Subject: Mobile robot for laboratory and workshop rounds

We are an integrator fitting out one customer's laboratories and workshops. We need a mobile manipulator: a battery-driven vehicle with a six-axis collaborative arm and a two-finger gripper. It takes parts from benches, carries them and sets them down elsewhere. We expect to take 50 a year, at about 45,000 euro each, tooling included.

The arm handles 5 kg at its tool flange, gripper included. Our parts weigh up to 2 kg and are up to 90 mm wide. Benches are 700 to 900 mm high, and parts lie up to 500 mm beyond the vehicle's flank. We can keep all benches on one side. The flange must be ISO 9409-1-50-4-M6.

The vehicle carries 200 kg, counting the arm and everything above the base. Of this, 100 kg is cargo on a deck 650 to 900 mm high. Our trays bolt to M6 threads on a 100 mm grid.

With the arm parked it may measure 650 x 1,200 mm over everything, and weigh 160 kg empty. It drives at 1 m/s, crosses 15 mm door sills, and stops from full speed within 1.8 m, fully laden on a damp floor. It should work two hours between charges. Our 24 V docks have contacts 95 and 145 mm above the floor.

It works among people, so ISO 10218-1 and ISO 3691-4 apply. Rooms are dry, at 10 to 30 °C; IP20 is enough. It must also log the air's temperature and humidity along its route, even when switched off.

We assume you have the usual machine-building shop, with machining, sheet metal, welding, assembly and electronics, and regular suppliers for castings, forgings, mouldings, extrusions, rubber, printing and surface treatment.

The designer's answer:

**What the rounds demand**

The hard cases are a 5 kg load held far out over one flank, and a laden stop on a damp floor. I plan braking for 272 kg: 140 kg empty, which leaves room for growth, and 132 kg of cargo.

**Where the arm stands**

1. The arm stands on a pedestal at the rear right corner, 148 mm right of centre, and the benches are on the right. A part 500 mm beyond the flank is then 290 + 500 - 148 = 642 mm from the base axis. From a central pedestal it would be 790 mm, and a 200 mm pedestal would leave only 145 mm of a 490 mm deck on each side.

2. Four aluminium columns carry the pedestal's mount plate down to the cabinet floor. A brace ties the pedestal to the top frame, so the arm's moment enters the cabinet as a pair of forces.

3. The cabinet is aluminium. Floor, frame, deck and panels hold about 7,300 cm³; in steel they would add 7,300 x 5.17 g = 38 kg, and 131 + 38 = 169 kg breaks the limit.

**Keeping drive wheels on the floor**

4. Two drive wheels stand near the middle, with four casters at the corners. Rigid drive wheels would lose grip: a front caster pair on a 15 mm sill lifts the drive axle by 15 x 311 / 620 = 7.5 mm. Each wheel therefore hangs on a sprung steel arm with 21 mm of travel either way.

5. The spring gives 470 N, which with the drive's weight puts 250 N on the wheel. On the damp floor (friction 0.3) braking unloads it to 250 / (1 + 0.3 x 64 / 222) = 230 N. Two wheels brake with 138 N, or 0.51 m/s². From 1.1 m/s, with 0.2 s of delay, the vehicle stops in 0.22 + 1.19 = 1.4 m.

6. Steel posts over the casters pass through the shell and carry the cabinet. The shell carries no cabinet load, so it can be thin ABS.

7. Two safety scanners at opposite corners see 270° each. A single front scanner would leave the rear blind while the arm works. Their fields switch with speed and reach 1.7 m.

**Six joints from two modules**

8. Each joint has a hollow strain wave gear, frameless motor, pin brake and drive board. Six sizes would mean short runs of everything, so two sizes serve three joints each, which suits the price.

| Joint | Worst load | Available |
|---|---|---|
| Base | 50 Nm, limited acceleration | 140 Nm rated, 150 peak |
| Shoulder | 5 kg at 0.94 m, 46 Nm; 15 kg of arm at about 0.455 m, 67 Nm; speeding up at 200°/s² adds about (4.4 + 4.2) kg m² x 3.5 rad/s² = 30 Nm, and the motor's rotor, its shaft and the wave generator, about 0.00018 kg m² x 101² = 1.8 kg m², another 6 Nm | the same |
| Elbow | about 45 Nm | the same |
| Wrists | 2 kg part held level, about 11 Nm | 14 Nm rated, 28 peak |

Large modules at the wrist lose: their gears and motors alone add 3.1 kg at about 0.85 m, or 26 Nm, and the shoulder would need 139 of its 140 Nm.

9. The large motor turns at 3,030 rpm; through 101:1 that is 180°/s. The brake's star wheel slips at 1.9 Nm, so the joint yields at about 190 Nm instead of breaking its gear. A large seam holds 280 Nm by friction.

10. The upper tube is held by countersunk screws in its flanges. All other links join by keyholes: screws enter, the link twists home, and a spanner tightens them from outside. The elbow's small seam sees up to 165 Nm in bending. Its worst screw gains 2 x 165 / (8 x 0.0305) = 1.35 kN, against about 2.2 kN of preload. A cast bulkhead backs that neck.

**Holding a part**

11. The gripper is electric, because compressed air would need a compressor on board. A 6 x 1 lead screw drives parallelogram fingers and locks itself when power fails. The 70 mm links swing 52° and open 2 x 70 x sin 52° = 110 mm.

12. Grip is weakest when closed: 450 x 15 x cos 26° / (2 x 70) = 43 N a finger. At a friction of 0.5 two pads hold 43 N, against 20 N for a 2 kg part.

**Power, air and cables**

13. A 24 V, 40 Ah battery lies low in the chassis. Its 960 Wh allow an average of 480 W over two hours. An inverter feeds the arm's controller, which makes 48 V.

14. Supply and bus wires run inside the joints. The tool socket gives only 0.6 A and the gripper needs 2 A, so its cable runs outside, under three straps.

15. The controller lies lengthwise, so its end vents have open space. A 120 mm fan should move about 0.02 m³/s, an estimate still to be measured. At full load 240 W warm that air by 240 / (1.2 x 1,005 x 0.02) = 10 K.

16. Charging pads sit in the front cover at the dock's heights, and a relay keeps them dead off the dock. The climate logger has a coin cell and sits outside on the rear face.

**Making 50 a year**

- Shell and lower covers: vacuum-formed ABS, then routed. Injection moulds of this size would put a heavy tooling share on each vehicle. Forming asks for draft and round edges.
- Arm housings and elbow: sand-cast A356, machined at seams and bores. Die-casting tools don't pay at 50 to 150 a year.
- Lids, bumpers, corner caps and pendant back: sintered PA12, without moulds.
- Chassis, panels, deck and brackets: laser-cut sheet, bent where needed; steel for the chassis, aluminium for the cabinet's large sheets.
- Shafts, flanges, hubs and seal carriers: turned; rotor journals are ground for their bearings.
- Gripper shells, fingers, mount plate and pendant frame: milled from plate.
- Arm tubes: drawn aluminium with bored ends, bonded and cross-pinned.
- Bought: gears, motors, bearings, encoders, solenoids, casters, scanners, cameras, battery, controllers, inverter, screen and switches.

**Putting it together**

1. Build up the chassis plate with electronics, tub, battery, drives, posts and casters.
2. Add walls, scanners, bumpers, covers, sockets and shell.
3. Bolt on the cabinet frame with four M10 screws; add pedestal, inverter, controller, top frame, deck and three panels.
4. Hang the pendant, fit the foot, plug in the arm's cable and close the left panel.
5. Build each joint module, join the arm from foot to tool flange, then close the lids.
6. Fit gripper and outside cable; test every stop.

For service, joint lids come off without disturbing the encoder plate. Reaching the battery means lifting off the cabinet. With the arm on, the centre of gravity of those 66 kg would lie at about 740 mm by estimate, level with the top frame, and the cabinet could roll over in its slings. Two people therefore take off the arm with its gripper first, 19 kg. The centre of the other 66 - 19 = 47 kg lies about 200 mm below the frame. Under the deck the frame has four M8 threads, each close to an upright, for a hoist's eye bolts, which the parts list still lacks and which must come in the vehicle's box.

**Check against the brief**

| Target | Verdict |
|---|---|
| 5 kg at the flange | Met when held still, with the load's centre near the flange; speeding up at full reach takes about 149 of the shoulder's 150 Nm peak, too close for estimated masses, so the limit of 200°/s² must come down there unless weighing and a test show room; 5 kg at level fingertips exceeds the wrists' continuous rating |
| Parts of 2 kg, 90 mm | Met at a friction of 0.5: 43 N a finger, 110 mm |
| 500 mm beyond the flank, benches 700 to 900 mm | Met on the right by geometry: 608 mm at the permitted 750 mm radius; stability there is to be tested, and is a miss against a person leaning on the tool: until the base has its ballast, 84 N lift the left casters |
| ISO tool flange; M6 grid; dock heights | Met: four M6 on a 50 mm circle; M6 every 100 mm; pads at 95 and 145 mm |
| 200 kg carried, 100 kg of it cargo | Met by mass: 66 kg above the base leaves 134 kg; the deck's strength is to be tested, and the worst caster's load worked out against its 100 kg |
| Deck 650 to 900 mm | Met: 772 mm |
| 650 x 1,200 mm | Met: 580 x about 1,040 mm, with pendant and cable |
| 160 kg | To be weighed with its ballast: an estimated 131 kg without it leaves 29 kg, and the weight needed is still open |
| 1 m/s | Met: 1.1 m/s |
| 15 mm sills | To be tested, at 0.6 m/s; a laden vehicle may not climb from rest, so the controllers back it off 1 m from a sill for a run-up, which on a damp floor takes at least 0.6² / (2 x 0.47) = 0.38 m; after a stop astride the sill, the 311 mm between drive wheels and rear casters are too short for that, so larger casters, or ramps if the buyer agrees to them, must be settled before release and tested too |
| Stop within 1.8 m | Met by calculation: 1.4 m, or 1.5 m with the most ballast |
| Two hours | To be tested |
| 10 to 30 °C, IP20 | To be tested, both heating and IP20 |
| Climate log when off | Not shown yet: it has its own cell, but the cell's life, the memory and how the record is matched to the route are to be worked out |
| ISO 10218-1, ISO 3691-4 | To be assessed |
| 45,000 euro | Not costed; formed covers, sand castings, printed lids and shared modules serve it |

The main trade-off is stability. With 5 kg at 750 mm on the right and an empty deck, an estimated 58 Nm keeps the left casters down. The controllers must therefore limit reach, acceleration and lowering speed there. They release the arm only at standstill, after 200 mm of straight travel has lined up the casters. Even so, someone leaning on the tool with 58 / (0.148 + 0.75 - 0.205) = 84 N would lift the left ones, which is a miss. Steel ballast, which the model that follows lacks, must therefore go low into the base's left side before release, its weight worked out for a person leaning there and proved by a tipping test; whether it finds room there beside drive, casters and battery is still to be checked. By estimate 29 kg are free below the limit, but using them all lengthens the laden stop to 0.22 + 1.21 x (160 + 134) / (2 x 138) = 1.5 m, so the scanners' fields are set to 1.7 m from the start. The outside cable also narrows the joints' ranges while it is fitted.

design.py (build123d, millimetres) builds the pieces and their assembly, and ends with product, the parts list, where each made piece names the folder of its shop programs. Its other words: bodies: what moves as one, the first standing still; joins: how the copies of a body hold; joints: a tree, each at 0 in the pose drawn; stops: copies that meet at the end of a range; loops: pins that close a linkage; couples: gears, screws, belts and cables; rolls: how it runs on the floor; springs: their two ends; cables: drawn only; order: each copy with the way it comes from, and how far; show: about six seconds of the product at work; along: threaded on before the wire is fixed; carries: the load of its use; yearly: how many are made in a year; spec: the ratings, loads, sizes and flows of such a product; drives: what moves each axis; tools: tool points with their payload. Part 1 of 5:

FILE: design.py
"""Mobile manipulator: a six-axis 5 kg cobot with a two-finger gripper, on a cabinet that rides a 200 kg driving base.
+y is the base's front, +x its right side."""
import functools
import math
from types import SimpleNamespace as Sizes

from build123d import *


# ---------------------------------------------------------------- arm
SHOULDER_HEIGHT, UPPER_ARM, FOREARM, TOOL_OFFSET = 89.2, 425, 392.25, 82.3
ARM_TURN, UPPER_LEAN, FOREARM_LEAN = 4, -12, 68
RATIO = 100
RIM_SLANT, LID_SLANT = 20, 4
MOUTH, FLAT_RING_HALF, GASKET, GASKET_GAP, PILOT_PLAY = 0.8, 3.5, 2, 1.35, 0.04
BOARD_T, END_PLATE_T, WAVE_SPRING_H, WAVE_PRELOAD, WASHER_KEY = 1.6, 1.5, 1.5, 0.2, 4
JOURNAL_OVER, GENERATOR_PLAY, KEY_DEPTH, GROOVE_PLAY, NOSE_ROOM = 0.005, 0.02, 0.6, 0.1, 0.8  # KEY_DEPTH: of the key's width, DIN 6885
INNER_SCREW, RETAINER_T, BEARING_PROUD, SLEEVE_HEAD = (2.5, 8), 1.5, 0.1, 2
BRAKE_CLEAR, SOLENOID_EAR_T, SOLENOID_PLAY = 1, 1.5, 0.1
PLATE_POST, LID_POST, LID_FLOOR = 12, 6, 2
FLAT_RING_GRIP, FLAT_RING_WALL, RING_SLIT = 0.4, 1.5, 2
SOLENOID_ANGLE, LEAD_ANGLE, NOTCH_DEPTH, BRAKE_NOTCH = 270, 90, 4, 4
SEAM_WASHER_T, CARRIER_T, CARRIER_RELIEF, DISC_GAP, ENCODER_H = 0.5, 2, 1, 1.7, 8
BUS_D, WIRE_PITCH, CONTACT_Y = 1.6, 2.5, 6.5
LARGE = Sizes(
    name="Large", r=59, axis=66, port=69.5, blend=10, wall=3.5, rim=106.5, top=129.5, lid_wall=2.5, lid_taper=3, lid_edge=5,
    m=4, seam_r=50, seam_count=10, seam_screw=12, keyhole=8.6, twist=11, lip=4.5, groove=4.5, ledge=1, neck_r=45.5, pilot_r=43, pilot=4.5,
    lock_m=3, lock_screw=16, lock_angle=78.75, pocket=9.5, channel_w=14, channel_x=48, channel_z=(58, 101),
    flange=8, gear_r=55, gear_z=(13, 34), gear_bolt_r=51, gear_count=12, gear_screw=30, ring_r=(31, 42.5), ring_bolt_r=38.5, ring_count=16, ring_screw=20, wave_z=(10, 22),
    seal=(44, 7), carrier_r=(25, 43, 46), stator_r=(25.75, 42.5), stator_z=(42, 68), coil_r=(28, 39), coil=5, rotor_seat_r=15,
    bearing="6805", journal_r=12.5, inner_r=14.4, bearing_r=18.5, bearing_w=7, shaft_ring=(23.9, 1.2), nose=2, key=(3, 10), bulkhead=(74, 84), shaft_bore_r=9.25, tail_r=11,
    sleeve=(17, 1), star_z=93, star_t=1.5, star_r=27.5, clutch_r=15, washer_t=1, clutch_spring=(2, 360), waves=4, circlip=(21, 1.2), disc_r=22,
    solenoid_at=30, solenoid=(19, 16.5), plunger_d=8, brake_collar=12,
    board_z=101, board_r=52, board_flat=43, post_r=48, post_angles=(45, 135, 225, 315), encoder_r=17,
    socket_x=(-26, 34), contact=(3.5, 12), wire_d=2.2, lead_hole=(33, 13), motor_socket=(37.5, 16), phase=(1.8, 3.5), brake_socket=44, encoder_socket=(30, 16),
    torque=(140, 150))
SMALL = Sizes(
    name="Small", r=38.5, axis=47.65, port=47, blend=7, wall=3, rim=76.5, top=103, lid_wall=2, lid_taper=2, lid_edge=5,
    m=3, seam_r=30.5, seam_count=8, seam_screw=10, keyhole=6.8, twist=12, lip=3.5, groove=3.5, ledge=1, neck_r=27, pilot_r=25, pilot=3.5,
    lock_m=2, lock_screw=10, lock_angle=56, pocket=7.5, channel_w=10, channel_x=30, channel_z=(42, 67),
    flange=6, gear_r=35, gear_z=(9.5, 26), gear_bolt_r=32, gear_count=8, gear_screw=25, ring_r=(18.3, 25), ring_bolt_r=22, ring_count=8, ring_screw=16, wave_z=(8, 17),
    seal=(32, 4), carrier_r=(17.2, 25.5, 29), stator_r=(16.5, 27.5), stator_z=(32, 48), coil_r=(18, 25), coil=3, rotor_seat_r=10,
    bearing="6802", journal_r=7.5, inner_r=8.95, bearing_r=12, bearing_w=5, shaft_ring=(14.3, 1), nose=1.2, key=(2, 6), bulkhead=(53, 61), shaft_bore_r=5.4, tail_r=6.5,
    sleeve=(10, 1), star_z=69, star_t=1, star_r=18.3, clutch_r=10, washer_t=0.8, clutch_spring=(1.5, 135), waves=3, circlip=(12.4, 1), disc_r=14,
    solenoid_at=21.5, solenoid=(15, 15), plunger_d=7, brake_collar=10,
    board_z=76, board_r=34.3, board_flat=27, post_r=30, post_angles=(70, 180, 290), encoder_r=12,
    socket_x=(-19, 21), contact=(2, 10), wire_d=1.6, lead_hole=(20, 11.5), motor_socket=(24.5, 10), phase=(1, 2.5), brake_socket=26.7, encoder_socket=(20, 14),
    torque=(14, 28))
# seal: outside diameter, width. carrier_r: hub, relief, rim. clutch_spring: fitted height, newtons. waves: of both wave springs. circlip, shaft_ring: groove diameter, thickness (DIN 471).
# nose: the shaft beyond its front groove. key: width, length. solenoid: diameter, length. contact: diameter, height when mated.
# lead_hole: radius of its place, diameter. motor_socket: radius of its place, height when mated. phase: a motor lead's diameter, the socket's pitch.
for size in (LARGE, SMALL):
    size.front_z, size.bearing_z = size.flange - size.bearing_w, size.bulkhead[0] - BEARING_PROUD  # the rotor's two bearings
    size.plate_z, size.brake_stroke = size.board_z + BOARD_T + PLATE_POST, size.star_t + BRAKE_CLEAR
FOOT_D, FOOT_FLANGE, FOOT_BOLT_R, FOOT_HOLE, FOOT_DOWEL = 149, 10, 66, 8.5, 8
FOOT_HEIGHT = SHOULDER_HEIGHT - LARGE.axis
FOOT_FLOOR, FOOT_GLAND = 6, (16, 1.5)
UPPER_TUBE, FOREARM_TUBE = (86, 3), (75, 2.5)
TUBE_FLANGE, TUBE_SPIGOT, TUBE_RING = 5, 25, 7
TUBE_BORED, GLUE_LINE, TUBE_PIN, TUBE_PIN_AT = 0.5, 0.05, (3, 6), 12
ELBOW_STEP, ELBOW_END, ELBOW_WALL = 121, 70, 5
ELBOW_BULKHEAD, ELBOW_PASSAGE = (4, 15), 36  # its two faces, below the small seam; the wires' hole in it
UPPER_TUBE_LENGTH = UPPER_ARM - 2 * (LARGE.port + TUBE_FLANGE)
FOREARM_TUBE_LENGTH = FOREARM - ELBOW_END - SMALL.port - 2 * TUBE_RING
TOOL_LENGTH = TOOL_OFFSET - SMALL.axis
TOOL_FACE_D, TOOL_STEP, TOOL_BOLT_R, TOOL_RECESS, TOOL_DOWEL = 63, 6.5, 25, (31.5, 6), 6  # ISO 9409-1-50-4-M6
TOOL_SOCKET_Z, TOOL_FLOOR, TOOL_BOARD_R, TOOL_BOARD_HOLE, TOOL_FOIL = 21, 13, 20, 15.5, 0.5
M8_SOCKET = (8, 0.5, 9)  # the fixing thread of an M8 panel connector: diameter, pitch, length
TOOL_BOARD_TOP = TOOL_FLOOR + TOOL_FOIL + BOARD_T
STRAP_W, UPPER_STRAPS, FOREARM_STRAP, TOOL_CABLE_D = 12, (158, 254), 215, 5

# ---------------------------------------------------------------- gripper: z from the tool flange, x across the fingers
ADAPTER_T, TONGUE, TONGUE_SCREWS = 12, (24, 16, 35), ((0, 18.5), (0, 29))
GRIP_T, GRIP_END, GRIP_NECK_W, GRIP_HEAD_W, GRIP_FLARE = 42, 157, 56, 74, (78, 110)
GRIP_SCREWS = ((-21, 46), (21, 46), (-24, 100), (24, 100))
GRIP_MOTOR_D, GRIP_MOTOR_Z, SPINDLE_D, SPINDLE_LEAD, SPINDLE_END = 22, (56, 108), 6, 1, 139
DRIVE_PIVOT, GUIDE_PIVOT, LINK, LINK_W, LINK_T, LINK_GAP = (27, 124), (11, 148), 70, 10, 3, 8.4
CRANK, LINK_SWING, PIN_D = 15, 52, 4
FINGER_T, FINGER_END, PAD = 8, 257, (2, 8, 28)
GRIP_SOCKET_AT, GRIP_SOCKET_COLLAR, GRIP_PLUG = (62, -9), 3, (17, 28)  # plug: height and length of its tail
YOKE_H, NUT_D, GRIP_FLANGE, GRIP_FLANGE_Z = 12, 9, 28, (98, 104)
LINK_ROOM = LINK_GAP / 2 + LINK_T + 0.2
CRANK_RISE = CRANK * math.sin(math.radians(LINK_SWING / 2))
GRIP_STROKE = round(2 * CRANK_RISE, 2)
CRANK_PIN = (DRIVE_PIVOT[0] - CRANK * math.cos(math.radians(LINK_SWING / 2)), DRIVE_PIVOT[1] - CRANK_RISE)

# ---------------------------------------------------------------- driving base
CLEARANCE, WHEEL_D, WHEEL_W, TRACK, AXLE_Y, TRAIL = 50, 125, 32, 445, -37, 38
AXLE_Z = WHEEL_D / 2
POST_X, POST_Y, POST_TOP, POST_BAR, POST_NECK, POST_OPENING = 205, 310, 358, 35, 30, 32
SHELL_X, SHELL_Y, SHELL_Z, SHELL_CORNER, SHELL_WALL = 272, 428.5, (214, 314, 354), 48, 3
SHELL_TOP_X, SHELL_TOP_Y, COVE, BULGE_R, BULGE_FROM = 230, 387, 30, 54.5, 153
SCANNER_X, SCANNER_Y, SCANNER_BACK = 235.5, 392, 46
CAMERA_X, CAMERA_Z, CAMERA_SLOT = 39, 279, (47, 28)
SOCKET_OPENINGS = ((-172, 141, 36.5, 61), (-147.5, 278.5, 70, 37))
SKIRT_X, SKIRT_Y, SKIRT_TOP, ARCH_Z, SKIRT_WALL, SKIRT_DRAFT, SKIRT_EDGE = 270, 425, 183, 142, 3, 3, 10
SIDE_COVER = Sizes(ends=(-339, 374), apron=177, arch=72, depth=28, blocks=(-260, 112, 260))
END_COVER = Sizes(ends=(-218, 183), apron=108, arch=50, depth=28, blocks=(-76, 76))
SONAR_X, SONAR_PITCH, SONAR_Z, SONAR_D = 133.5, 27, 165.5, 16
PAD_Z, PAD_SIZE, PAD_SCREW_X = (95, 145), 32, 29
COVER_BLOCK, BLOCK_SCREW = (30, 37, 12), -31
SIDE_GUIDE, END_GUIDE, GUIDE_T = (690, 36), (390, 36), 3
PLATE_Z, PLATE_X, PLATE_Y, PLATE_WING, PLATE_NOSE = (156, 160), 238, 382, (262, 335), (178, 408)
TUB_X, TUB_Y, TUB_FLANGE, TUB_T, TUB_SCREW_X, TUB_SCREW_Y = 98, 395, 127, 3, 116, (-340, -110, 110, 340)
WALL_X, WALL_Y, WALL_TOP, WALL_T, WALL_FOOT, SIDE_WALL, END_WALL = 228, 383, 300, 2, 26, 288, 160
SIDE_WALL_SCREWS, END_WALL_SCREWS, WALL_SCREW_IN = (-250, 0, 250), (-140, 0, 140), 17
BATTERY, BATTERY_STRAP = (189, 320, 96), (40, 2, 28)
SWING_X, SWING_T, SWING_PIVOT, SWING_STOP, SWING_TRAVEL, SWING_PIN = 196, 12, (185, 64), 40, 5.5, 12
SWING_EYE_R, SWING_BOSS, SWING_BUSH, BUSH_FLANGE = 18, (24, 52), (16, 14), (22, 2)
SPRING_Y, SPRING_Z, SPRING = 85, (66, 152), (36, 4.5)
FORK, FORK_Y, FORK_Z, FORK_BACK = (80, 72), 167, 50, 20
GEARBOX, GEARBOX_LOW, GEARBOX_TOP, MOTOR_BOLT = (76, 80), 26, 60, (28, 17)
HUB_D, HUB_BOSS, HUB_NECK, MOTOR_SHAFT_D, KEY = 100, 24, (30, 10), 17, (5, 28)
BUMPER_EAR, POST_SCREW = (240, 395), 11
MAIN_SWITCH_AT, SWITCH_BRACKET, SWITCH_BRACKET_T = (-226, -351, 199), (44, 28), 2
SOCKET_PLATE_Z, SOCKET_PLATE_T, SOCKET_POSTS = 330, 3, ((-138, 112), (-186, 230), (-140, 230))
GUARD_D, GUARD_T, GUARD_SCREWS = 102, 4, ((-70, 30), (-60, 46))
HANGER_T, HANGER_Z, HANGER_SCREW_Z, SCANNER_SCREW_AT = 3, (220, 300), (240, 284), (0, 28)
# Electronics on the chassis plate: x, y, width, length, height
UNITS = {"Computer": (0, -290, 115, 115, 50), "Motor controller": (0, 290, 140, 100, 36), "Safety controller": (156, -215, 62, 120, 90),
         "Router": (156, 60, 62, 110, 28), "Power unit": (-156, -215, 62, 140, 70), "Inertial sensor": (-156, 0, 40, 50, 16), "Interface module": (152, 262, 62, 90, 30)}
SENSOR_BOARD, SENSOR_BOARD_Z = (54, 64), 287

# ---------------------------------------------------------------- cabinet
CABINET_X, CABINET_Y, FLOOR_T, PANEL_T, PANEL_TOP, PANEL_SHORT = 240, 385, 8, 2, 697, 6
FLOOR_Z = POST_TOP + FLOOR_T
PROFILE, FRAME_Z, FRAME_T = 30, 740, 6
DECK_X, DECK_Y, DECK_Z, DECK_T, DECK_R, DECK_SKIRT, DECK_NOTCH, GRID = 245, 390, 772, 4, 24, 698, 26, 100
DECK_SCREWS = ((-150, -300), (-150, -100), (-150, 100), (-150, 300), (150, -100), (150, 100), (150, 300), (20, -200))
DECK_GLAND, GLAND_BEND, GLAND_RISE, DECK_BLANK = (-3, -290), 20, 30, (0, -350)
PEDESTAL_AT, PEDESTAL, PEDESTAL_R, PEDESTAL_T, PEDESTAL_TOP, PEDESTAL_LIP = (148, -282), (200, 216), 18, 2, 898, 70
MOUNT_T, FOOT_SINK, COLUMN_X, COLUMN_Y, JACKET_PLAY = 22, 10, (-83, 80), 62, 1.5
ARM_SOCKET_X, ARM_CABLE_Z, ARM_CABLE_D, ARM_CABLE_HOLE, ARM_SOCKET, ARM_PLUG = -170, 590, 9, 50, (23, 4, 14), (28, 70)  # socket: thread, flange, end
JACKET_SCREW_Z, BRACE, BRACE_T, BRACE_SCREW_IN, EARTH_AT = (400, 560, 718), (142, 38), 3, 24, (-165, -295)
HAND_HOLE, HAND_HOLE_Z = (84, 120), 440
DARK_T, DARK_SCREW_AT = 12, (63, 58)
PANEL_SCREW_Z, PANEL_GLAND = (443, 665), (-110, 470)
CAP_SCREWS, STOP_RISE, STOP_DEPTH = ((202, 374), (229, 347)), 25, 20
PENDANT, PENDANT_TOP, PENDANT_TILT, PENDANT_CHIN = (328, 245, 42), (-52, -452, 722), 28, (28, 120)
SCREEN, SCREEN_AT, PENDANT_STOP, PENDANT_POWER, PENDANT_GLAND_X = (250, 188), (-16, 2), (134, 18), (136, 72), -14
PENDANT_FRAME_T, PENDANT_SCREWS, PENDANT_STUDS = 8, ((-154, -112), (-154, 112), (154, 112), (124, -112)), ((-110, -10), (134, -10))
PENDANT_SCREW_HOLE = 3.8  # wide for M3, because the sintered back shrinks unevenly
BRACKET_T, BRACKET_SHELF, BRACKET_REST = 3, 630, (-135, 150, -75)  # its rest stays behind the pendant's outline
CONTROLLER, CONTROLLER_AT, CONTROLLER_EAR, CONTROLLER_VENT = (423, 475, 268), (-15, 97), 22, 125
RISER_X, RISER_H, RISER_FLANGE, RISER_T = 90, 80, 28, 3
INVERTER, INVERTER_AT, RAIL_AT = (200, 110, 80), (-85, -222), (-85, -335)
FAN, FAN_T, FAN_BORE, FAN_HUB, FAN_PITCH, FAN_AT = 120, 25, 114, 44, 105, (-120, 620)  # its place is on the front panel, seen from outside
AIR_SLOT, AIR_PITCH, OUTLET_ROWS, OUTLET_RIB, INLET_ROWS, INLET_X, INLET_Z = 5, 10, 11, 5, 20, (200, 300), 400
TOOL_ENTRY_X, TOOL_ENTRY_Z = -90, 630  # where the gripper's cable enters the controller, beside its air inlet

MOTOR_CABLE_WAY = (150, -58)

PITCH = {2: 0.4, 2.5: 0.45, 3: 0.5, 4: 0.7, 5: 0.8, 6: 1, 8: 1.25, 10: 1.5, 12: 1.75}
CLEAR = {2.5: 2.9, 3: 3.4, 4: 4.5, 5: 5.5, 6: 6.6, 8: 9, 10: 11, 12: 13}
CORE = {2: 1.6, 2.5: 2.05, 3: 2.5, 4: 3.3, 5: 4.2, 6: 5, 8: 6.8, 10: 8.5, 12: 10.2}
RUN_OUT = 3  # pitches that a blind hole is drilled past its thread
CUT, CENTRE = Mode.SUBTRACT, ((0, 0),)
ON_END = (Align.CENTER, Align.CENTER, Align.MIN)
X_WAY, Y_WAY = Plane.YZ, Plane((0, 0, 0), (0, 0, 1), (0, 1, 0))  # their points are (y, z) and (z, x)


# ================================================================ features
def polar(r, angle):
    return r * math.cos(math.radians(angle)), r * math.sin(math.radians(angle))


def around(r, count, start=0):
    return [polar(r, start + 360 * k / count) for k in range(count)]


def corners(x, y):
    return [(x, y), (-x, y), (-x, -y), (x, -y)]


def rod(d, z0, z1, at=CENTRE, on=Plane.XY, mode=Mode.ADD):
    with Locations(*[on.location * Pos(x, y, min(z0, z1)) for x, y in at]):
        Cylinder(d / 2, abs(z1 - z0), align=ON_END, mode=mode)


def bore(d, z0, z1, at=CENTRE, on=Plane.XY):
    rod(d, z0, z1, at, on, CUT)


def tapped(m, mouth, end, at=CENTRE, on=Plane.XY):
    """A blind thread from mouth to end, with the tap drill's run-out behind it."""
    bore(m, mouth, end, at, on)
    bore(CORE[m], end, end + math.copysign(RUN_OUT * PITCH[m], end - mouth), at, on)


def countersunk(m, face, end, at=CENTRE):
    """A clearance hole for an ISO 10642 screw, from face to end."""
    bore(CLEAR[m], end, face, at)
    with Locations(*[Pos(x, y, face) * Rot(180 * (end > face), 0, 0) * Pos(0, 0, -0.62 * m) for x, y in at]):
        Cone(m / 2, 1.12 * m, 0.62 * m, align=ON_END, mode=CUT)


def block(x0, x1, y0, y1, z0, z1, mode=Mode.ADD):
    with Locations(((x0 + x1) / 2, (y0 + y1) / 2, (z0 + z1) / 2)):
        Box(abs(x1 - x0), abs(y1 - y0), abs(z1 - z0), mode=mode)


def outline(points, plane=Plane.XY):
    """A face from corners (x, y) or (x, y, radius)."""
    with BuildSketch(plane) as sketch:
        Polygon(*[p[:2] for p in points], align=None)
        for x, y, radius in (p for p in points if len(p) == 3 and p[2]):
            fillet(sketch.vertices().sort_by_distance((x, y, 0))[0], radius)
    return sketch.sketch


def prism(points, z0, z1, on=Plane.XY, mode=Mode.ADD):
    extrude(outline(points, on.offset(z0)), z1 - z0, dir=on.z_dir, mode=mode)


def slab(w, h, r, z0, z1, at=CENTRE, on=Plane.XY, mode=Mode.ADD):
    for cx, cy in at:
        prism([(cx + x, cy + y, r) for x, y in corners(w / 2, h / 2)], z0, z1, on, mode)


def slot(a, b, width, z0, z1, on=Plane.XY, mode=CUT):
    with BuildSketch(on.offset(z0)) as sketch:
        SlotCenterPoint(((a[0] + b[0]) / 2, (a[1] + b[1]) / 2), b, width)
    extrude(sketch.sketch, z1 - z0, dir=on.z_dir, mode=mode)


def chamfered(points):
    """Corners (r, z) or (r, z, chamfer) as plain corners."""
    plain = []
    for before, here, after in zip([points[-1], *points], points, [*points[1:], points[0]]):
        for other in (before, after) if len(here) == 3 else ():
            share = here[2] / math.dist(here[:2], other[:2])
            plain.append((here[0] + (other[0] - here[0]) * share, here[1] + (other[1] - here[1]) * share))
        plain += [here] if len(here) == 2 else []
    return plain


def turned(points, on=Plane.XY, mode=Mode.ADD):
    """Revolves a half section of (r, z) corners about the plane's z."""
    revolve(outline(chamfered(points), Plane(on.origin, on.x_dir, -on.y_dir)), Axis(on.origin, on.z_dir), mode=mode)


def ring(r0, r1, z0, z1, on=Plane.XY, mode=Mode.ADD):
    turned([(r0, z0), (r1, z0), (r1, z1), (r0, z1)], on, mode)


def hexagon(across, z0, z1, mode=Mode.ADD):
    prism(around(across / math.sqrt(3), 6), z0, z1, mode=mode)


def folded(path, t, r, z0, z1, on=Plane.XY):
    """Sheet of thickness t that lies left of path, bent at inside radius r."""
    way = [(Vector(*b) - Vector(*a)).normalized() for a, b in zip(path, path[1:])]
    near, far = [], []
    for point, a, b in zip(path, [way[0], *way], [*way, way[-1]]):
        turn = a.cross(b).Z
        other = Vector(*point) + Vector(-a.Y - b.Y, a.X + b.X) * (t / (1 + a.dot(b)))
        near.append((*point, 0 if abs(turn) < 1e-6 else r + t * (turn > 0)))
        far.append((other.X, other.Y, 0 if abs(turn) < 1e-6 else r + t * (turn < 0)))
    prism(near + far[::-1], z0, z1, on)


def slanted(z, angle):
    """The plane through height z on the axis that rises by angle toward +x."""
    return Plane(Pos(0, 0, z) * Rot(0, -angle, 0))


def one(builder):
    """The builder's single solid."""
    return builder.part.solid()


# ================================================================ standard parts
@functools.cache
def make_screw(standard, m, length):
    with BuildPart() as screw:
        shank = [(0, -length), (m / 2, -length, 0.12 * m)]
        if standard == "ISO4762":
            head = {2.5: 4.5, 3: 5.5, 4: 7, 5: 8.5, 6: 10, 8: 13, 10: 16}[m] / 2
            turned([*shank, (m / 2, 0), (head, 0), (head, m, 0.1 * m), (0, m)])
            hexagon(0.8 * m, 0.45 * m, m, CUT)
        elif standard == "ISO7380":
            turned([*shank, (m / 2, 0), (0.9 * m, 0), (0.9 * m, 0.12 * m), (0.72 * m, 0.38 * m), (0.42 * m, 0.55 * m), (0, 0.55 * m)])
            hexagon(0.62 * m, 0.2 * m, m, CUT)
        elif standard == "ISO10642":
            turned([*shank, (m / 2, -0.62 * m), (1.12 * m, 0), (0, 0)])
            hexagon(0.62 * m, -0.4 * m, 0, CUT)
        else:
            turned([*shank, (m / 2, 0), (0, 0)])
            hexagon(m / 2, -0.6 * m, 0, CUT)
    return one(screw)


def make_seam_screw(s):
    """Hexagon screw with a captive washer, ISO 10644; the washer bears on z = 0."""
    across, head = {3: (5.5, 2), 4: (7, 2.8)}[s.m]
    with BuildPart() as screw:
        tip = SEAM_WASHER_T - s.seam_screw
        turned([(0, tip), (s.m / 2, tip, 0.12 * s.m), (s.m / 2, 0), (s.m, 0), (s.m, SEAM_WASHER_T), (0, SEAM_WASHER_T)])
        hexagon(across, SEAM_WASHER_T, SEAM_WASHER_T + head)
    return one(screw)


def make_lock_nut(m):
    across, height, top = {4: (7, 3.2, 5), 6: (10, 5.2, 7)}[m]
    with BuildPart() as nut:
        hexagon(across, 0, height)
        turned([(0, height), (0.47 * across, height), (0.4 * across, top), (0, top)])
        bore(m, 0, top)
    return one(nut)


def make_dowel(d, length):
    with BuildPart() as pin:
        turned([(0, 0), (d / 2, 0, 0.1 * d), (d / 2, length, 0.1 * d), (0, length)])
    return one(pin)


def standoff_depth(length):
    return min(8, length - 1)


def make_standoff(m, length):
    """Hexagon standoff with a stud below and a thread above."""
    with BuildPart() as standoff:
        hexagon({3: 5.5, 4: 8, 6: 10}[m], 0, length)
        rod(m, -6, 0)
        bore(m, length - standoff_depth(length), length)
    return one(standoff)


def make_thread_insert():
    with BuildPart() as insert:
        turned([(2, 0), (2.8, 0), (2.8, 8, 0.4), (2, 8)])
    return one(insert)


def make_threaded_bush():
    with BuildPart() as bush:
        ring(8, 9, -12, 0)
    return one(bush)


def make_gland():
    """M16 cable gland."""
    with BuildPart() as gland:
        turned([(5, -8), (8, -8), (8, 0), (7.6, 0), (7.6, 5.5), (10.6, 5.5), (10.6, 20), (7.6, 25), (5, 25)])
        hexagon(19, 0, 3.5)
        bore(10, -8, 25)
    return one(gland)


def make_elbow_gland():
    """M16 right-angle cable gland; its outlet points to -x."""
    with BuildPart() as gland:
        ring(4, 8, -8, GLAND_RISE - GLAND_BEND)
        hexagon(19, 0, 5)
        bore(8, 0, 5)
        with BuildSketch(Plane.XY.offset(GLAND_RISE - GLAND_BEND)):
            Circle(8)
            Circle(4, mode=CUT)
        revolve(axis=Axis((-GLAND_BEND, 0, GLAND_RISE - GLAND_BEND), (0, -1, 0)), revolution_arc=90)
        turned([(4, 0), (9, 0), (9, 2), (5, 6), (4, 6)], Plane((-GLAND_BEND, 0, GLAND_RISE), z_dir=(-1, 0, 0)))
    return one(gland)


def make_gland_nut():
    with BuildPart() as nut:
        hexagon(20, 0, 4)
        bore(16, 0, 4)
    return one(nut)


# ================================================================ joint modules
def port_plane(s):
    """On the side port's face, z outward."""
    return Plane((s.port, 0, s.axis), (0, 0, 1), (1, 0, 0))


def seam_depth(s):
    return s.lip + s.groove + s.ledge


def seam_screws(s):
    return around(s.seam_r, s.seam_count, 180 / s.seam_count)


def keyhole_eyes(s):
    return around(s.seam_r, s.seam_count, 180 / s.seam_count + s.twist)


def posts(s):
    return [polar(s.post_r, angle) for angle in s.post_angles]


def gear_screws(s):
    return around(s.gear_bolt_r, s.gear_count, 180 / s.gear_count)


def ring_screws(s):
    return around(s.ring_bolt_r, s.ring_count)


def bearing_screws(s):
    """Round a bearing's seat: the retainer's in the housing, the wire sleeve's in the output flange."""
    return around(s.bearing_r + 3, 3)


def solenoid_top(s):
    """The brake pin's collar, as thick as the star wheel, lies on it while the brake is off."""
    return s.star_z - BRAKE_CLEAR - s.star_t


def solenoid_ears(s, x=0, y=0):
    return [(x + side * (s.solenoid[0] / 2 + 3.5), y) for side in (1, -1)]


def solenoid_seat(s):
    """In the bulkhead: its place, diameter and lower end."""
    return polar(s.solenoid_at, SOLENOID_ANGLE), s.solenoid[0] + SOLENOID_PLAY, solenoid_top(s) - s.solenoid[1] - 0.5


def bulkhead_threads(s):
    return bearing_screws(s) + solenoid_ears(s, *polar(s.solenoid_at, SOLENOID_ANGLE))


def lock_plane(s, face=Plane.XY):
    """On a seam's axis, halfway down its lip; z points out along the alignment screw."""
    return Plane(face.location * Pos(0, 0, -s.lip / 2) * Rot(0, 0, s.lock_angle) * Rot(0, 90, 0))


def lock_tip(s):
    return s.pilot_r - s.lock_m + 0.5


def cut_lock_hole(s):
    """In a pilot: it takes the tip of the alignment screw, which clocks the seam and keeps it from twisting back."""
    bore(s.lock_m + 0.1, lock_tip(s) - 0.5, s.pilot_r, on=lock_plane(s))


def cut_seam(s, face, depth):
    """The half of a seam that takes an output flange: ring seat, groove for the screw heads, lip with keyholes and alignment thread, pilot bore."""
    seat, behind = s.r - 2, -s.lip - s.groove
    turned([(seat, 1), (seat, -s.lip), (s.neck_r, -s.lip), (s.neck_r, behind), (seat, behind), (seat, -seam_depth(s)), (s.r + 12, -seam_depth(s)), (s.r + 12, 1)], face, CUT)
    turned([(0, 0), (s.pilot_r + 0.5, 0), (s.pilot_r, -0.5), (s.pilot_r, -depth), (0, -depth)], face, CUT)
    bore(s.keyhole, -s.lip, 0, keyhole_eyes(s), face)
    for screw, eye in zip(seam_screws(s), keyhole_eyes(s)):
        slot(screw, eye, CLEAR[s.m], -s.lip, 0, face)
    bore(s.lock_m, s.pilot_r - 1, seat, on=lock_plane(s, face))


@functools.cache
def housing_skin(name, stock=0):
    """Barrel and side port with their blend; stock lengthens the ends that are machined."""
    s = {"Large": LARGE, "Small": SMALL}[name]
    with BuildPart() as skin:
        with Locations(Pos(0, 0, -30) * Rot(0, 0, 180)):
            Cylinder(s.r, s.top + 60, align=ON_END)
        rod(2 * s.r - 2, -s.port, 30, on=port_plane(s))
        fillet(skin.edges().filter_by(GeomType.BSPLINE), s.blend)
        split(bisect_by=Plane.XY.offset(MOUTH - stock), keep=Keep.TOP)
        split(bisect_by=port_plane(s).offset(stock), keep=Keep.BOTTOM)
        split(bisect_by=slanted(s.rim, RIM_SLANT).offset(stock), keep=Keep.BOTTOM)
    return one(skin)


def housing_bore(s):
    """Half section of the room inside: seats of gear, seal carrier, stator and bearing, and the room under the lid."""
    stator, seat, coil, step = s.stator_r[1], s.bearing_z + s.bearing_w, s.coil_r[1] + 1, s.gear_z[1] + CARRIER_T
    return [(0, MOUTH), (s.gear_r + 0.52, MOUTH), (s.gear_r + 0.02, MOUTH + 0.5), (s.gear_r + 0.02, s.gear_z[1]), (s.carrier_r[2], s.gear_z[1]), (s.carrier_r[2], step),
            (stator, step, 0.5), (stator, s.stator_z[1]),
            (coil, s.stator_z[1]), (coil, s.bulkhead[0]), (s.bearing_r, s.bulkhead[0], 0.5), (s.bearing_r, seat), (s.bearing_r - 2, seat),
            (s.bearing_r - 2, s.bulkhead[1]), (s.r - s.wall, s.bulkhead[1]), (s.r - s.wall, s.top + 10), (0, s.top + 10)]


def housing(s, keyholes):
    with BuildPart() as part:
        add(housing_skin(s.name))
        turned(housing_bore(s), mode=CUT)
        ring(s.r - 1, s.r + 5, 0, FLAT_RING_HALF, mode=CUT)
        if keyholes:
            cut_seam(s, port_plane(s), s.pocket)
        else:
            turned([(0, 0), (s.pilot_r + 0.5, 0), (s.pilot_r, -0.5), (s.pilot_r, -s.pocket), (0, -s.pocket)], port_plane(s), CUT)
            tapped(s.m, 0, -10, seam_screws(s), port_plane(s))
        slot((0, s.channel_z[0]), (0, s.channel_z[1]), s.channel_w, s.channel_x, s.port - s.pocket + 1, X_WAY)  # wire channel
        tapped(s.m, s.gear_z[1], s.gear_z[0] + s.gear_screw + 1.5, gear_screws(s))
        tapped(3, s.bulkhead[1], s.bulkhead[1] - 7, posts(s))
        at, d, low = solenoid_seat(s)
        bore(d, low, s.bulkhead[1], [at])
        bore(INNER_SCREW[0], *s.bulkhead, bulkhead_threads(s))
        bore(s.lead_hole[1], *s.bulkhead, [polar(s.lead_hole[0], LEAD_ANGLE)])  # the motor's plug passes here
    return one(part)


def make_base_housing():
    return housing(LARGE, True)


def make_arm_housing():
    return housing(LARGE, False)


def make_wrist_housing():
    return housing(SMALL, True)


def lid_body(s, inset):
    low = s.rim - s.r * math.tan(math.radians(RIM_SLANT)) - 2
    with BuildPart() as body:
        with Locations(Pos(0, 0, low) * Rot(0, 0, 180)):
            Cone(s.r - 0.3 - inset, s.r - 0.3 - s.lid_taper - inset, s.top + 6 - low, align=ON_END)
        split(bisect_by=slanted(s.top, LID_SLANT).offset(-inset), keep=Keep.BOTTOM)
        fillet(body.faces().sort_by(Axis.Z)[-1].edges(), s.lid_edge - inset)
    return one(body)


def lid_seat(s):
    """The lid stands on the short standoffs that clamp the end plate."""
    return s.plate_z + END_PLATE_T + LID_POST


def make_lid(s):
    rim, seat = slanted(s.rim, RIM_SLANT).offset(GASKET_GAP), lid_seat(s)
    with BuildPart() as room:
        add(lid_body(s, s.lid_wall))
        rod(2 * (s.r - s.post_r) - 6.6, seat, s.top + 10, posts(s), mode=CUT)  # the screws' bosses grow out of the wall
    with BuildPart() as lid:
        rod(2 * s.r + 1, s.rim - s.r, s.top + s.r)
        split(bisect_by=rim.offset(2.5), keep=Keep.BOTTOM)  # the bead round the rim
        add(lid_body(s, 0))
        add(room.part, mode=CUT)
        split(bisect_by=rim, keep=Keep.TOP)
        bore(CLEAR[3], seat, s.top + 5, posts(s))
        bore(6.2, seat + LID_FLOOR, s.top + 5, posts(s))
    return one(lid)


def make_lid_gasket(s):
    stretch = 1 / math.cos(math.radians(RIM_SLANT))
    with BuildPart() as gasket:
        with BuildSketch():
            Ellipse((s.r - 0.2) * stretch, s.r - 0.2)
            Ellipse((s.r - s.wall + 0.2) * stretch, s.r - s.wall + 0.2, mode=CUT)
        extrude(amount=GASKET)
    return one(gasket)


def output_flange_section(s):
    """The front bearing's outer ring slides in its pocket, on the wave spring."""
    seat, passage, spigot = s.front_z - WAVE_SPRING_H, s.bearing_r - 2, s.ring_r[0] - 0.02
    return [(passage, -s.pilot, 0.3), (s.pilot_r - PILOT_PLAY, -s.pilot, 0.5), (s.pilot_r - PILOT_PLAY, 0), (s.gear_r - 0.5, 0, 0.3), (s.gear_r - 0.5, s.flange, 0.3), (spigot, s.flange),
            (spigot, s.flange + 1.5, 0.3), (s.bearing_r, s.flange + 1.5, 0.5), (s.bearing_r, seat), (passage, seat)]


def sleeve_thread_end(s):
    return INNER_SCREW[1] + 1 - SLEEVE_HEAD - s.pilot


def make_output_flange(s):
    with BuildPart() as flange:
        turned(output_flange_section(s))
        bore(s.m, 0, s.flange, seam_screws(s))
        bore(CLEAR[s.m], -s.pilot, s.flange, ring_screws(s))
        tapped(INNER_SCREW[0], -s.pilot, sleeve_thread_end(s), bearing_screws(s))
        cut_lock_hole(s)
    return one(flange)


def clutch_stack(s):
    """Heights on the rotor shaft's tail: shoulder, wave spring, the washer under the star wheel, the one over it, circlip."""
    under, over = s.star_z - s.washer_t, s.star_z + s.star_t
    spring = under - s.clutch_spring[0]
    return Sizes(shoulder=spring - s.washer_t, spring=spring, under=under, over=over, clip=over + s.washer_t)


def shaft_collar(s):
    """Its radius; the grease seal runs on it."""
    return s.rotor_seat_r + 2


def shaft_end(s):
    return s.board_z - DISC_GAP


def shaft_nose(s):
    return s.front_z - s.shaft_ring[1] - GROOVE_PLAY - s.nose


def rotor_shaft_section(s):
    nose, back, collar, seat = shaft_nose(s), s.bearing_z + s.bearing_w, shaft_collar(s), s.rotor_seat_r - 0.03
    rotor, relief, shoulder = s.stator_z[0] - 1, s.journal_r - 0.1, clutch_stack(s).shoulder
    journal = s.journal_r + JOURNAL_OVER  # k5 for the bearings
    return [(s.shaft_bore_r, nose), (journal, nose, 0.3), (journal, s.wave_z[1]), (collar, s.wave_z[1], 0.6), (collar, rotor, 0.3), (seat, rotor),
            (seat, s.bearing_z - 2, 0.3), (s.inner_r - 0.15, s.bearing_z - 2), (s.inner_r - 0.15, s.bearing_z), (journal, s.bearing_z), (journal, back), (relief, back + 0.5),
            (relief, shoulder), (s.tail_r - 0.02, shoulder), (s.tail_r - 0.02, shaft_end(s), 0.3), (s.shaft_bore_r, shaft_end(s))]


def shaft_grooves(s):
    """Diameter, lower flank and width: before the front bearing, behind the rear one, and over the clutch, whose spring lifts the circlip to the upper flank."""
    d, width = s.shaft_ring[0], s.shaft_ring[1] + GROOVE_PLAY
    return [(d, s.front_z - width, width), (d, s.bearing_z + s.bearing_w, width), (s.circlip[0], clutch_stack(s).clip - GROOVE_PLAY, s.circlip[1] + GROOVE_PLAY)]


def key_ends(s):
    width, length = s.key
    return [(0, s.wave_z[0] + width / 2), (0, s.wave_z[0] + length - width / 2)]


def key_floor(s):
    return s.journal_r - KEY_DEPTH * s.key[0]


def make_rotor_shaft(s):
    """The rear bearing locates it both ways, and takes the gear's thrust of up to 120 N (small: 40)."""
    with BuildPart() as shaft:
        turned(rotor_shaft_section(s))
        for d, z, width in shaft_grooves(s):
            ring(d / 2, s.inner_r, z, z + width, mode=CUT)
        block(-s.r, s.r, -WASHER_KEY / 2, WASHER_KEY / 2, clutch_stack(s).shoulder, s.top, CUT)  # takes the clutch washers' tabs
        slot(*key_ends(s), s.key[0] - 0.02, key_floor(s), s.inner_r, X_WAY)
    return one(shaft)


def make_generator_key(s):
    """It drives the wave generator, and bears with 19 MPa at the motor's peak."""
    with BuildPart() as key:
        slot(*key_ends(s), s.key[0], key_floor(s), key_floor(s) + s.key[0], X_WAY, Mode.ADD)
    return one(key)


def make_shaft_ring(s):
    groove, t = s.shaft_ring
    with BuildPart() as clip:
        ring(groove / 2 - 0.1, s.inner_r - 0.3, 0, t)  # it springs shut on the groove's floor
        block(-0.5, 0.5, 0, groove, 0, t, CUT)
    return one(clip)


def make_bearing_retainer(s):
    """Clamps the rear bearing's outer ring, which stands a little proud of the bulkhead, against the floor of its seat."""
    with BuildPart() as retainer:
        rod(2 * s.bearing_r + 3.4, 0, RETAINER_T)
        rod(6, 0, RETAINER_T, bearing_screws(s))
        bore(2 * s.bearing_r - 3, 0, RETAINER_T)
        bore(CLEAR[INNER_SCREW[0]], 0, RETAINER_T, bearing_screws(s))
    return one(retainer)


def seal_carrier_section(s):
    (hub, _, rim), seat, face, passage = s.carrier_r, s.seal[0] / 2, s.gear_z[1], shaft_collar(s) + 1.5
    return [(seat, face - s.seal[1], 0.3), (hub, face - s.seal[1], 0.3), (hub, face), (rim - 0.03, face), (rim - 0.03, face + CARRIER_T), (passage, face + CARRIER_T), (passage, face), (seat, face)]


def make_seal_carrier(s):
    """Shuts the gear's grease off from the motor. Its rim lies over the flexspline's, in flange sealant; its hub holds the lip seal."""
    with BuildPart() as carrier:
        turned(seal_carrier_section(s))
        ring(*s.carrier_r[:2], s.gear_z[1], s.gear_z[1] + CARRIER_RELIEF, mode=CUT)  # room for the diaphragm to flex
    return one(carrier)


def make_lip_seal(s):
    """Its open side faces the grease."""
    (outside, width), lip, back = s.seal, shaft_collar(s), s.gear_z[1]
    rim, front, wall = outside / 2 + 0.04, back - width, width / 5
    with BuildPart() as seal:
        turned([(rim, front), (rim, back, 0.3), (lip + 0.8, back), (lip - 0.04, front + 1.5 * wall), (lip + 0.6, front + wall / 2), (lip + 0.6 + wall, front + wall / 2),
                (lip + 0.6 + wall, back - wall), (rim - wall, back - wall), (rim - wall, front)])
    return one(seal)


def sleeve_end(s):
    return s.plate_z - 0.5


def sleeve_mouth(s):
    return -s.pilot - SLEEVE_HEAD


def wire_sleeve_section(s):
    (d, wall), pilot, rim, step = s.sleeve, s.bearing_r - 2.02, s.bearing_r + 6, shaft_nose(s) - NOSE_ROOM
    return [(d / 2 - wall, sleeve_mouth(s), 0.8), (rim, sleeve_mouth(s), 0.3), (rim, -s.pilot), (pilot, -s.pilot), (pilot, step, 0.3),
            (d / 2, step), (d / 2, sleeve_end(s), 0.3), (d / 2 - wall, sleeve_end(s), 0.3)]


def make_wire_sleeve(s):
    """Guards the wires and turns the absolute encoder. Its head is centred in the output flange and screwed flat on it, so that its far end runs true within 0.1."""
    with BuildPart() as sleeve:
        turned(wire_sleeve_section(s))
        bore(CLEAR[INNER_SCREW[0]], sleeve_mouth(s), -s.pilot, bearing_screws(s))
    return one(sleeve)


def make_star_wheel(s):
    """Four arms that the brake pin's collar catches. It has no key: between its two washers it slips at 1.9 N m (small: 0.45)."""
    with BuildPart() as star:
        rod(2 * s.clutch_r + 1, 0, s.star_t)
        for tip in around(s.star_r - 2.5, 4, 45):
            slot((0, 0), tip, 5, 0, s.star_t, mode=Mode.ADD)
        bore(2 * s.tail_r + 0.2, 0, s.star_t)
    return one(star)


def make_clutch_washer(s):
    """Two tabs key it to the rotor shaft."""
    with BuildPart() as washer:
        ring(s.tail_r + 0.1, s.clutch_r, 0, s.washer_t)
        for side in (1, -1):
            block(side * s.shaft_bore_r, side * (s.tail_r + 1), 0.1 - WASHER_KEY / 2, WASHER_KEY / 2 - 0.1, 0, s.washer_t)
    return one(washer)


def make_circlip(s):
    (groove, t), width = s.circlip, 0.2 * s.tail_r + 0.6
    with BuildPart() as clip:
        ring(groove / 2 - 0.1, groove / 2 + width, 0, t)  # it springs shut on the groove's floor
        rod(width + 1, 0, t, [polar(groove / 2 + width / 2 + 0.6, 90 + side * 18) for side in (1, -1)])
        block(-0.5, 0.5, 0, groove, 0, t, CUT)
    return one(clip)


def encoder_screws(s):
    return around(s.encoder_r - 2.5, 2, 90)


def motor_notch(s):
    """Its width, for the three phase leads."""
    return 2 * s.phase[1] + s.phase[0] + 2


def make_end_plate(s):
    """Guards the board and carries the absolute encoder; the wires rise through its middle and drop through the window and past the flat."""
    with BuildPart() as plate:
        rod(2 * s.post_r + 7.6, 0, END_PLATE_T)
        block(s.socket_x[1] - 5, s.r, -20, 20, 0, END_PLATE_T, CUT)
        block(-motor_notch(s) / 2 - 1, motor_notch(s) / 2 + 1, s.motor_socket[0] - 4, s.r, 0, END_PLATE_T, CUT)  # over the motor's plug
        slot((s.socket_x[0], 0), (0, 0), 12, 0, END_PLATE_T)
        slab(10, 2 * CONTACT_Y + 8, 2, 0, END_PLATE_T, [(s.socket_x[0], 0)], mode=CUT)  # over the supply's contacts
        bore(CLEAR[3], 0, END_PLATE_T, posts(s))
        bore(CLEAR[2.5], 0, END_PLATE_T, encoder_screws(s))
        bore(6, 0, END_PLATE_T, [polar(s.solenoid_at, SOLENOID_ANGLE)])  # for the brake's release pin
        with BuildSketch():
            for radius in range(s.encoder_r + 3, int(s.solenoid_at) + 2, 5):
                for start in (50, 230) if radius < s.solenoid_at - 5 else (50,) if radius < s.motor_socket[0] - 6 else ():
                    with BuildLine(mode=Mode.PRIVATE):
                        arc = CenterArc((0, 0), radius, start, 80)
                    SlotArc(arc, 2)
        extrude(amount=END_PLATE_T, mode=CUT)
    return one(plate)


def make_drive_board(s):
    """All its sockets are on top; the leads of motor and brake come up through two notches in its rim."""
    with BuildPart() as board:
        rod(2 * s.board_r, 0, BOARD_T)
        block(s.board_flat, s.r, -s.r, s.r, 0, BOARD_T, CUT)
        for width, angle in ((motor_notch(s), LEAD_ANGLE), (BRAKE_NOTCH, SOLENOID_ANGLE)):
            slab(width, 2 * NOTCH_DEPTH, 1, 0, BOARD_T, [polar(s.board_r, angle)], mode=CUT)
        bore(s.sleeve[0] + 2, 0, BOARD_T)
        bore(3.2, 0, BOARD_T, posts(s))
        bore(4, 0, BOARD_T, [polar(s.solenoid_at, SOLENOID_ANGLE)])
    return one(board)

def make_glide_ring(s):
    """Split PTFE ring that springs shut over the seam's screws: free, it is 0.6 smaller than its seat."""
    with BuildPart() as glide:
        ring(s.r - 2.3, s.r - 1.3, -seam_depth(s) + 0.1, -0.1)
        block(0, s.r, -RING_SLIT / 2, RING_SLIT / 2, -seam_depth(s), 0, CUT)
    return one(glide)


def make_flat_ring(s):
    """Smaller than its seat on the housing, so that it grips."""
    inside = s.r - 1 - FLAT_RING_GRIP
    with BuildPart() as seal:
        ring(inside, inside + FLAT_RING_WALL, -FLAT_RING_HALF, FLAT_RING_HALF)
    return one(seal)


def make_flexspline(s):
    """Silk-hat flexspline with the crossed roller bearing's outer ring."""
    with BuildPart() as part:
        cup, (z0, z1) = s.ring_r[0] - 0.1, s.gear_z
        turned([(s.ring_r[1] + 0.1, z0), (s.gear_r, z0), (s.gear_r, z1), (cup - 0.6, z1), (cup - 0.6, s.wave_z[0]), (cup, s.wave_z[0]), (cup, z1 - 2.5), (s.ring_r[1] + 0.1, z1 - 2.5)])
        bore(CLEAR[s.m], z0, z1, gear_screws(s))
    return one(part)


def make_circular_spline(s):
    """Circular spline with the crossed roller bearing's inner ring."""
    with BuildPart() as part:
        ring(*s.ring_r, s.flange, s.gear_z[1] - 2.6)
        bore(s.m, s.flange, s.flange + 12, ring_screws(s))
    return one(part)


def make_wave_generator(s):
    """It slides on the shaft, and lies between the shaft's collar and the front bearing. The key is seen through its open keyway as it goes on."""
    with BuildPart() as part:
        hole, hub, (z0, z1), half = s.journal_r + GENERATOR_PLAY, s.inner_r - 0.2, s.wave_z, s.key[0] / 2 + 0.01
        turned([(hole, s.flange), (hub, s.flange), (hub, z0), (s.ring_r[0] - 0.8, z0), (s.ring_r[0] - 0.8, z1), (hole, z1, 0.5)])
        block(0, hub, -half, half, s.flange, z1, CUT)
    return one(part)


def make_stator(s):
    with BuildPart() as stator:
        ring(s.stator_r[0], s.stator_r[1] - 0.03, *s.stator_z)
        turned([(r, z, 1.5) for r, z in ((s.coil_r[0], s.stator_z[0] - s.coil), (s.coil_r[1], s.stator_z[0] - s.coil), (s.coil_r[1], s.stator_z[1] + s.coil), (s.coil_r[0], s.stator_z[1] + s.coil))])
    return one(stator)


def make_rotor(s):
    with BuildPart() as rotor:
        ring(s.rotor_seat_r, s.stator_r[0] - 0.5, s.stator_z[0] - 1, s.stator_z[1] + 1)
    return one(rotor)


def make_bearing_inner_ring(s):
    """The bearings are sealed on both sides (2RS): the front one keeps the grease out of the hollow shaft."""
    with BuildPart() as part:
        ring(s.journal_r, s.inner_r, 0, s.bearing_w)
        ring(s.inner_r, s.inner_r + 0.6, s.bearing_w / 2 - 0.7, s.bearing_w / 2 + 0.7)
    return one(part)


def make_bearing_outer_ring(s):
    with BuildPart() as part:
        turned([(s.inner_r + 0.05, 0), (s.bearing_r, 0, 0.3), (s.bearing_r, s.bearing_w, 0.3), (s.inner_r + 0.05, s.bearing_w)])
        ring(s.inner_r, s.inner_r + 0.65, s.bearing_w / 2 - 0.72, s.bearing_w / 2 + 0.72, mode=CUT)
    return one(part)


def wave_spring(r0, r1, height, t, waves):
    rise = (height - t + WAVE_PRELOAD) / 2
    with BuildLine() as rims:
        for r in (r0, r1):
            Spline([(*polar(r, angle), (height - t) / 2 + polar(rise, waves * angle)[0]) for angle in range(0, 360, 15)], periodic=True)
    with BuildPart() as spring:
        add(Solid.extrude(Face.make_surface_from_curves(*rims.edges()), (0, 0, t)))
    return one(spring)


def make_preload_spring(s):
    """Under the front bearing. Free, it is 3 high: it takes up the 0.5 either way by which gear, flange and shaft stray."""
    return wave_spring(s.bearing_r - 2, s.bearing_r - 0.1, WAVE_SPRING_H, 0.3, s.waves)


def make_brake_spring(s):
    return wave_spring(s.tail_r + 0.1, s.tail_r + 3, s.clutch_spring[0], s.clutch_spring[0] * 0.4, s.waves)


def make_encoder_disc(s):
    """Its face is z = 0. It slides on the shaft's tail, and is bonded against a gauge that lies on the board's standoffs: that sets the read head's gap to 0.75 +- 0.1."""
    with BuildPart() as disc:
        hole, hub = s.tail_r + 0.01, s.tail_r + 3
        turned([(hole, -2), (hub, -2), (hub, -1), (s.disc_r, -1), (s.disc_r, 0), (hole, 0)])
    return one(disc)


def make_encoder_case(s):
    """It hangs under the end plate, which is z = 0; its bearing centres the wire sleeve's free end."""
    with BuildPart() as case:
        ring(s.sleeve[0] / 2 + 2.05, s.encoder_r, -ENCODER_H, 0)
        ring(s.sleeve[0] / 2, s.encoder_r - 1.5, -ENCODER_H + 0.95, -ENCODER_H + 3.05, mode=CUT)
        bore(2.5, -4.5, 0, encoder_screws(s))
    return one(case)


def make_magnet_ring(s):
    """The absolute encoder's hub, with its magnet ring and, under the case, its clamp collar."""
    hole, low = s.sleeve[0] / 2 - 0.02, -ENCODER_H
    with BuildPart() as magnet:
        turned([(hole, low - 3), (hole + 3, low - 3), (hole + 3, low - 0.3), (hole + 2, low - 0.3), (hole + 2, low + 1), (s.encoder_r - 1.6, low + 1), (s.encoder_r - 1.6, low + 3),
                (hole + 2, low + 3), (hole + 2, -0.5), (hole, -0.5)])
    return one(magnet)


def make_brake_solenoid(s):
    """It reaches through the bulkhead, whose top is z = 0. At 12 W its 590 ampere-turns (small: 510) pull 1.6 N from the far end
    of the stroke, against a spring of 0.5 N; the pin weighs 0.07 N. After 0.2 s the board chops the current to hold it with under 1 W."""
    (d, length), top = s.solenoid, solenoid_top(s) - s.bulkhead[1]
    with BuildPart() as solenoid:
        turned([(0, top - length), (d / 2, top - length, 0.5), (d / 2, top), (0, top)])
        slot(*solenoid_ears(s), 5.6, 0, SOLENOID_EAR_T, mode=Mode.ADD)
        bore(CLEAR[INNER_SCREW[0]], 0, SOLENOID_EAR_T, solenoid_ears(s))
        bore(s.plunger_d + 0.06, top - length / 2, top)
        bore(3.06, top - length + 0.5, top)
    return one(solenoid)


def make_brake_pin(s):
    """As it stands under power, with its collar below the star wheel; without power it rises between the arms, and keeps 12 or more in its two bushes."""
    length, top = s.solenoid[1], solenoid_top(s) - s.bulkhead[1]
    with BuildPart() as pin:
        rod(3, top - length + 1, s.plate_z - s.bulkhead[1] + 3)
        rod(s.plunger_d, top - length / 2 + 0.3, top)
        rod(s.brake_collar, top, top + s.star_t)
    return one(pin)


# ================================================================ links of the arm
FOOT_FACE = Plane.XY.offset(FOOT_HEIGHT)
FOOT_BOLTS, FOOT_DOWELS = around(FOOT_BOLT_R, 4, 45), around(FOOT_BOLT_R, 2, 90)


def make_foot():
    with BuildPart() as foot:
        turned([(0, 0), (FOOT_D / 2, 0, 0.5), (FOOT_D / 2, FOOT_FLANGE, 1), (LARGE.r - 1, FOOT_FLANGE), (LARGE.r - 1, FOOT_HEIGHT), (0, FOOT_HEIGHT)])
        cut_seam(LARGE, FOOT_FACE, FOOT_HEIGHT - FOOT_FLOOR)
        bore(FOOT_GLAND[0], 0, FOOT_FLOOR)  # for the gland that grips the arm's cable
        bore(FOOT_HOLE, 0, FOOT_FLANGE, FOOT_BOLTS)
        bore(FOOT_DOWEL + 0.03, 0, FOOT_FLANGE, FOOT_DOWELS)
    return one(foot)


def tube_seat(tube):
    """The radius to which a tube's ends are bored."""
    return (tube[0] + TUBE_BORED) / 2 - tube[1]


UPPER_SPIGOT, FOREARM_SPIGOT = tube_seat(UPPER_TUBE) - GLUE_LINE, tube_seat(FOREARM_TUBE) - GLUE_LINE
TUBE_FLANGE_SECTION = [(UPPER_SPIGOT - 3.2, -LARGE.pilot, 0.5), (LARGE.pilot_r - PILOT_PLAY, -LARGE.pilot, 0.5), (LARGE.pilot_r - PILOT_PLAY, 0), (LARGE.r - 1, 0, 0.3),
                       (LARGE.r - 1, TUBE_FLANGE, 2), (UPPER_SPIGOT, TUBE_FLANGE), (UPPER_SPIGOT, TUBE_FLANGE + TUBE_SPIGOT, 1), (UPPER_SPIGOT - 3.2, TUBE_FLANGE + TUBE_SPIGOT, 0.5)]
TUBE_RING_SECTION = [(SMALL.pilot_r - 7, -SMALL.pilot, 0.3), (SMALL.pilot_r - PILOT_PLAY, -SMALL.pilot, 0.5), (SMALL.pilot_r - PILOT_PLAY, 0), (FOREARM_TUBE[0] / 2, 0, 0.3),
                     (FOREARM_TUBE[0] / 2, TUBE_RING), (FOREARM_SPIGOT, TUBE_RING), (FOREARM_SPIGOT, TUBE_RING + TUBE_SPIGOT, 0.8), (FOREARM_SPIGOT - 2.7, TUBE_RING + TUBE_SPIGOT),
                     (FOREARM_SPIGOT - 2.7, TUBE_RING + 4), (SMALL.pilot_r - 7, TUBE_RING + 4)]
# A flush cross pin at each end clocks a tube's two bolt circles and backs up the bond
UPPER_PIN_ANGLE, FOREARM_PIN_ANGLE = 180, 270


def radial(z, angle):
    """On the axis at height z; its own z points outward."""
    return Plane(Pos(0, 0, z) * Rot(0, 0, angle) * Rot(0, 90, 0))


def make_tube_flange():
    with BuildPart() as flange:
        turned(TUBE_FLANGE_SECTION)
        countersunk(4, TUBE_FLANGE, 0, seam_screws(LARGE))
        bore(TUBE_PIN[0] + 0.05, 0, LARGE.r, on=radial(TUBE_FLANGE + TUBE_PIN_AT, UPPER_PIN_ANGLE))
    return one(flange)


def make_tube_ring():
    with BuildPart() as end:
        turned(TUBE_RING_SECTION)
        tapped(3, 0, 7, seam_screws(SMALL))
        cut_lock_hole(SMALL)
        bore(TUBE_PIN[0] + 0.05, 0, SMALL.r, on=radial(TUBE_RING + TUBE_PIN_AT, FOREARM_PIN_ANGLE))
    return one(end)


def link_tube(tube, length, pin_angle):
    outside, inside, seat, depth = tube[0] / 2, tube[0] / 2 - tube[1], tube_seat(tube), TUBE_SPIGOT + 1
    with BuildPart() as link:
        turned([(outside, 0), (outside, length), (seat, length, 0.3), (seat, length - depth), (inside, length - depth), (inside, depth), (seat, depth), (seat, 0, 0.3)])
        for z in (TUBE_PIN_AT, length - TUBE_PIN_AT):
            bore(TUBE_PIN[0] - 0.02, 0, outside, on=radial(z, pin_angle))
    return one(link)


def make_upper_tube():
    return link_tube(UPPER_TUBE, UPPER_TUBE_LENGTH, UPPER_PIN_ANGLE)


def make_forearm_tube():
    return link_tube(FOREARM_TUBE, FOREARM_TUBE_LENGTH, FOREARM_PIN_ANGLE)


# The elbow piece has its origin where J3's axis (x) crosses the forearm's (z).
ELBOW_LARGE_FACE = Plane((ELBOW_STEP - LARGE.axis, 0, 0), (0, 0, 1), (1, 0, 0))
ELBOW_SMALL_FACE = Plane.XY.offset(ELBOW_END)


def elbow_bend(inset):
    """Round sections that fan about the inner corner, from the large seam to the small one."""
    x0, z1 = ELBOW_LARGE_FACE.origin.X - seam_depth(LARGE), ELBOW_END - seam_depth(SMALL)
    r0, r1 = LARGE.r - 1, SMALL.r - 0.5
    sections = []
    for k in range(5):
        along, across = polar(1, 90 * k / 4)
        inner, outer = Vector(x0 - (x0 - r1) * across, 0, z1 - (z1 - r0) * along), Vector(x0 - (x0 + r1) * across, 0, z1 - (z1 + r0) * along)
        span = inner - outer
        sections.append(Wire.make_circle(span.length / 2 - inset, Plane((inner + outer) / 2, span, span.cross(Vector(0, -1, 0)))))
    return Solid.make_loft(sections)


@functools.cache
def elbow_skin(stock=0):
    with BuildPart() as skin:
        add(elbow_bend(0))
        rod(2 * LARGE.r - 2.4, -seam_depth(LARGE), stock, on=ELBOW_LARGE_FACE)
        rod(2 * SMALL.r - 1.4, -seam_depth(SMALL), stock, on=ELBOW_SMALL_FACE)
    return one(skin)


@functools.cache
def elbow_room():
    with BuildPart() as room:
        add(elbow_bend(ELBOW_WALL))
        split(bisect_by=ELBOW_LARGE_FACE.offset(-seam_depth(LARGE) - 3), keep=Keep.BOTTOM)
        split(bisect_by=ELBOW_SMALL_FACE.offset(-ELBOW_BULKHEAD[1]), keep=Keep.BOTTOM)
    return one(room)


def make_elbow_piece():
    """Its small seam carries the whole forearm, so a bulkhead backs that seam's neck."""
    with BuildPart() as elbow:
        add(elbow_skin())
        add(elbow_room(), mode=CUT)
        cut_seam(LARGE, ELBOW_LARGE_FACE, seam_depth(LARGE) + 4)
        cut_seam(SMALL, ELBOW_SMALL_FACE, ELBOW_BULKHEAD[0])
        bore(ELBOW_PASSAGE, -ELBOW_BULKHEAD[1] - 1, 0, on=ELBOW_SMALL_FACE)
    return one(elbow)


# The tool flange stands on its tool face; its seam looks up.
TOOL_SEAM = Plane.XY.offset(TOOL_LENGTH)
TOOL_BOLTS, TOOL_BOARD_HOLES = around(TOOL_BOLT_R, 4, 45), around(TOOL_BOARD_HOLE, 2, 90)
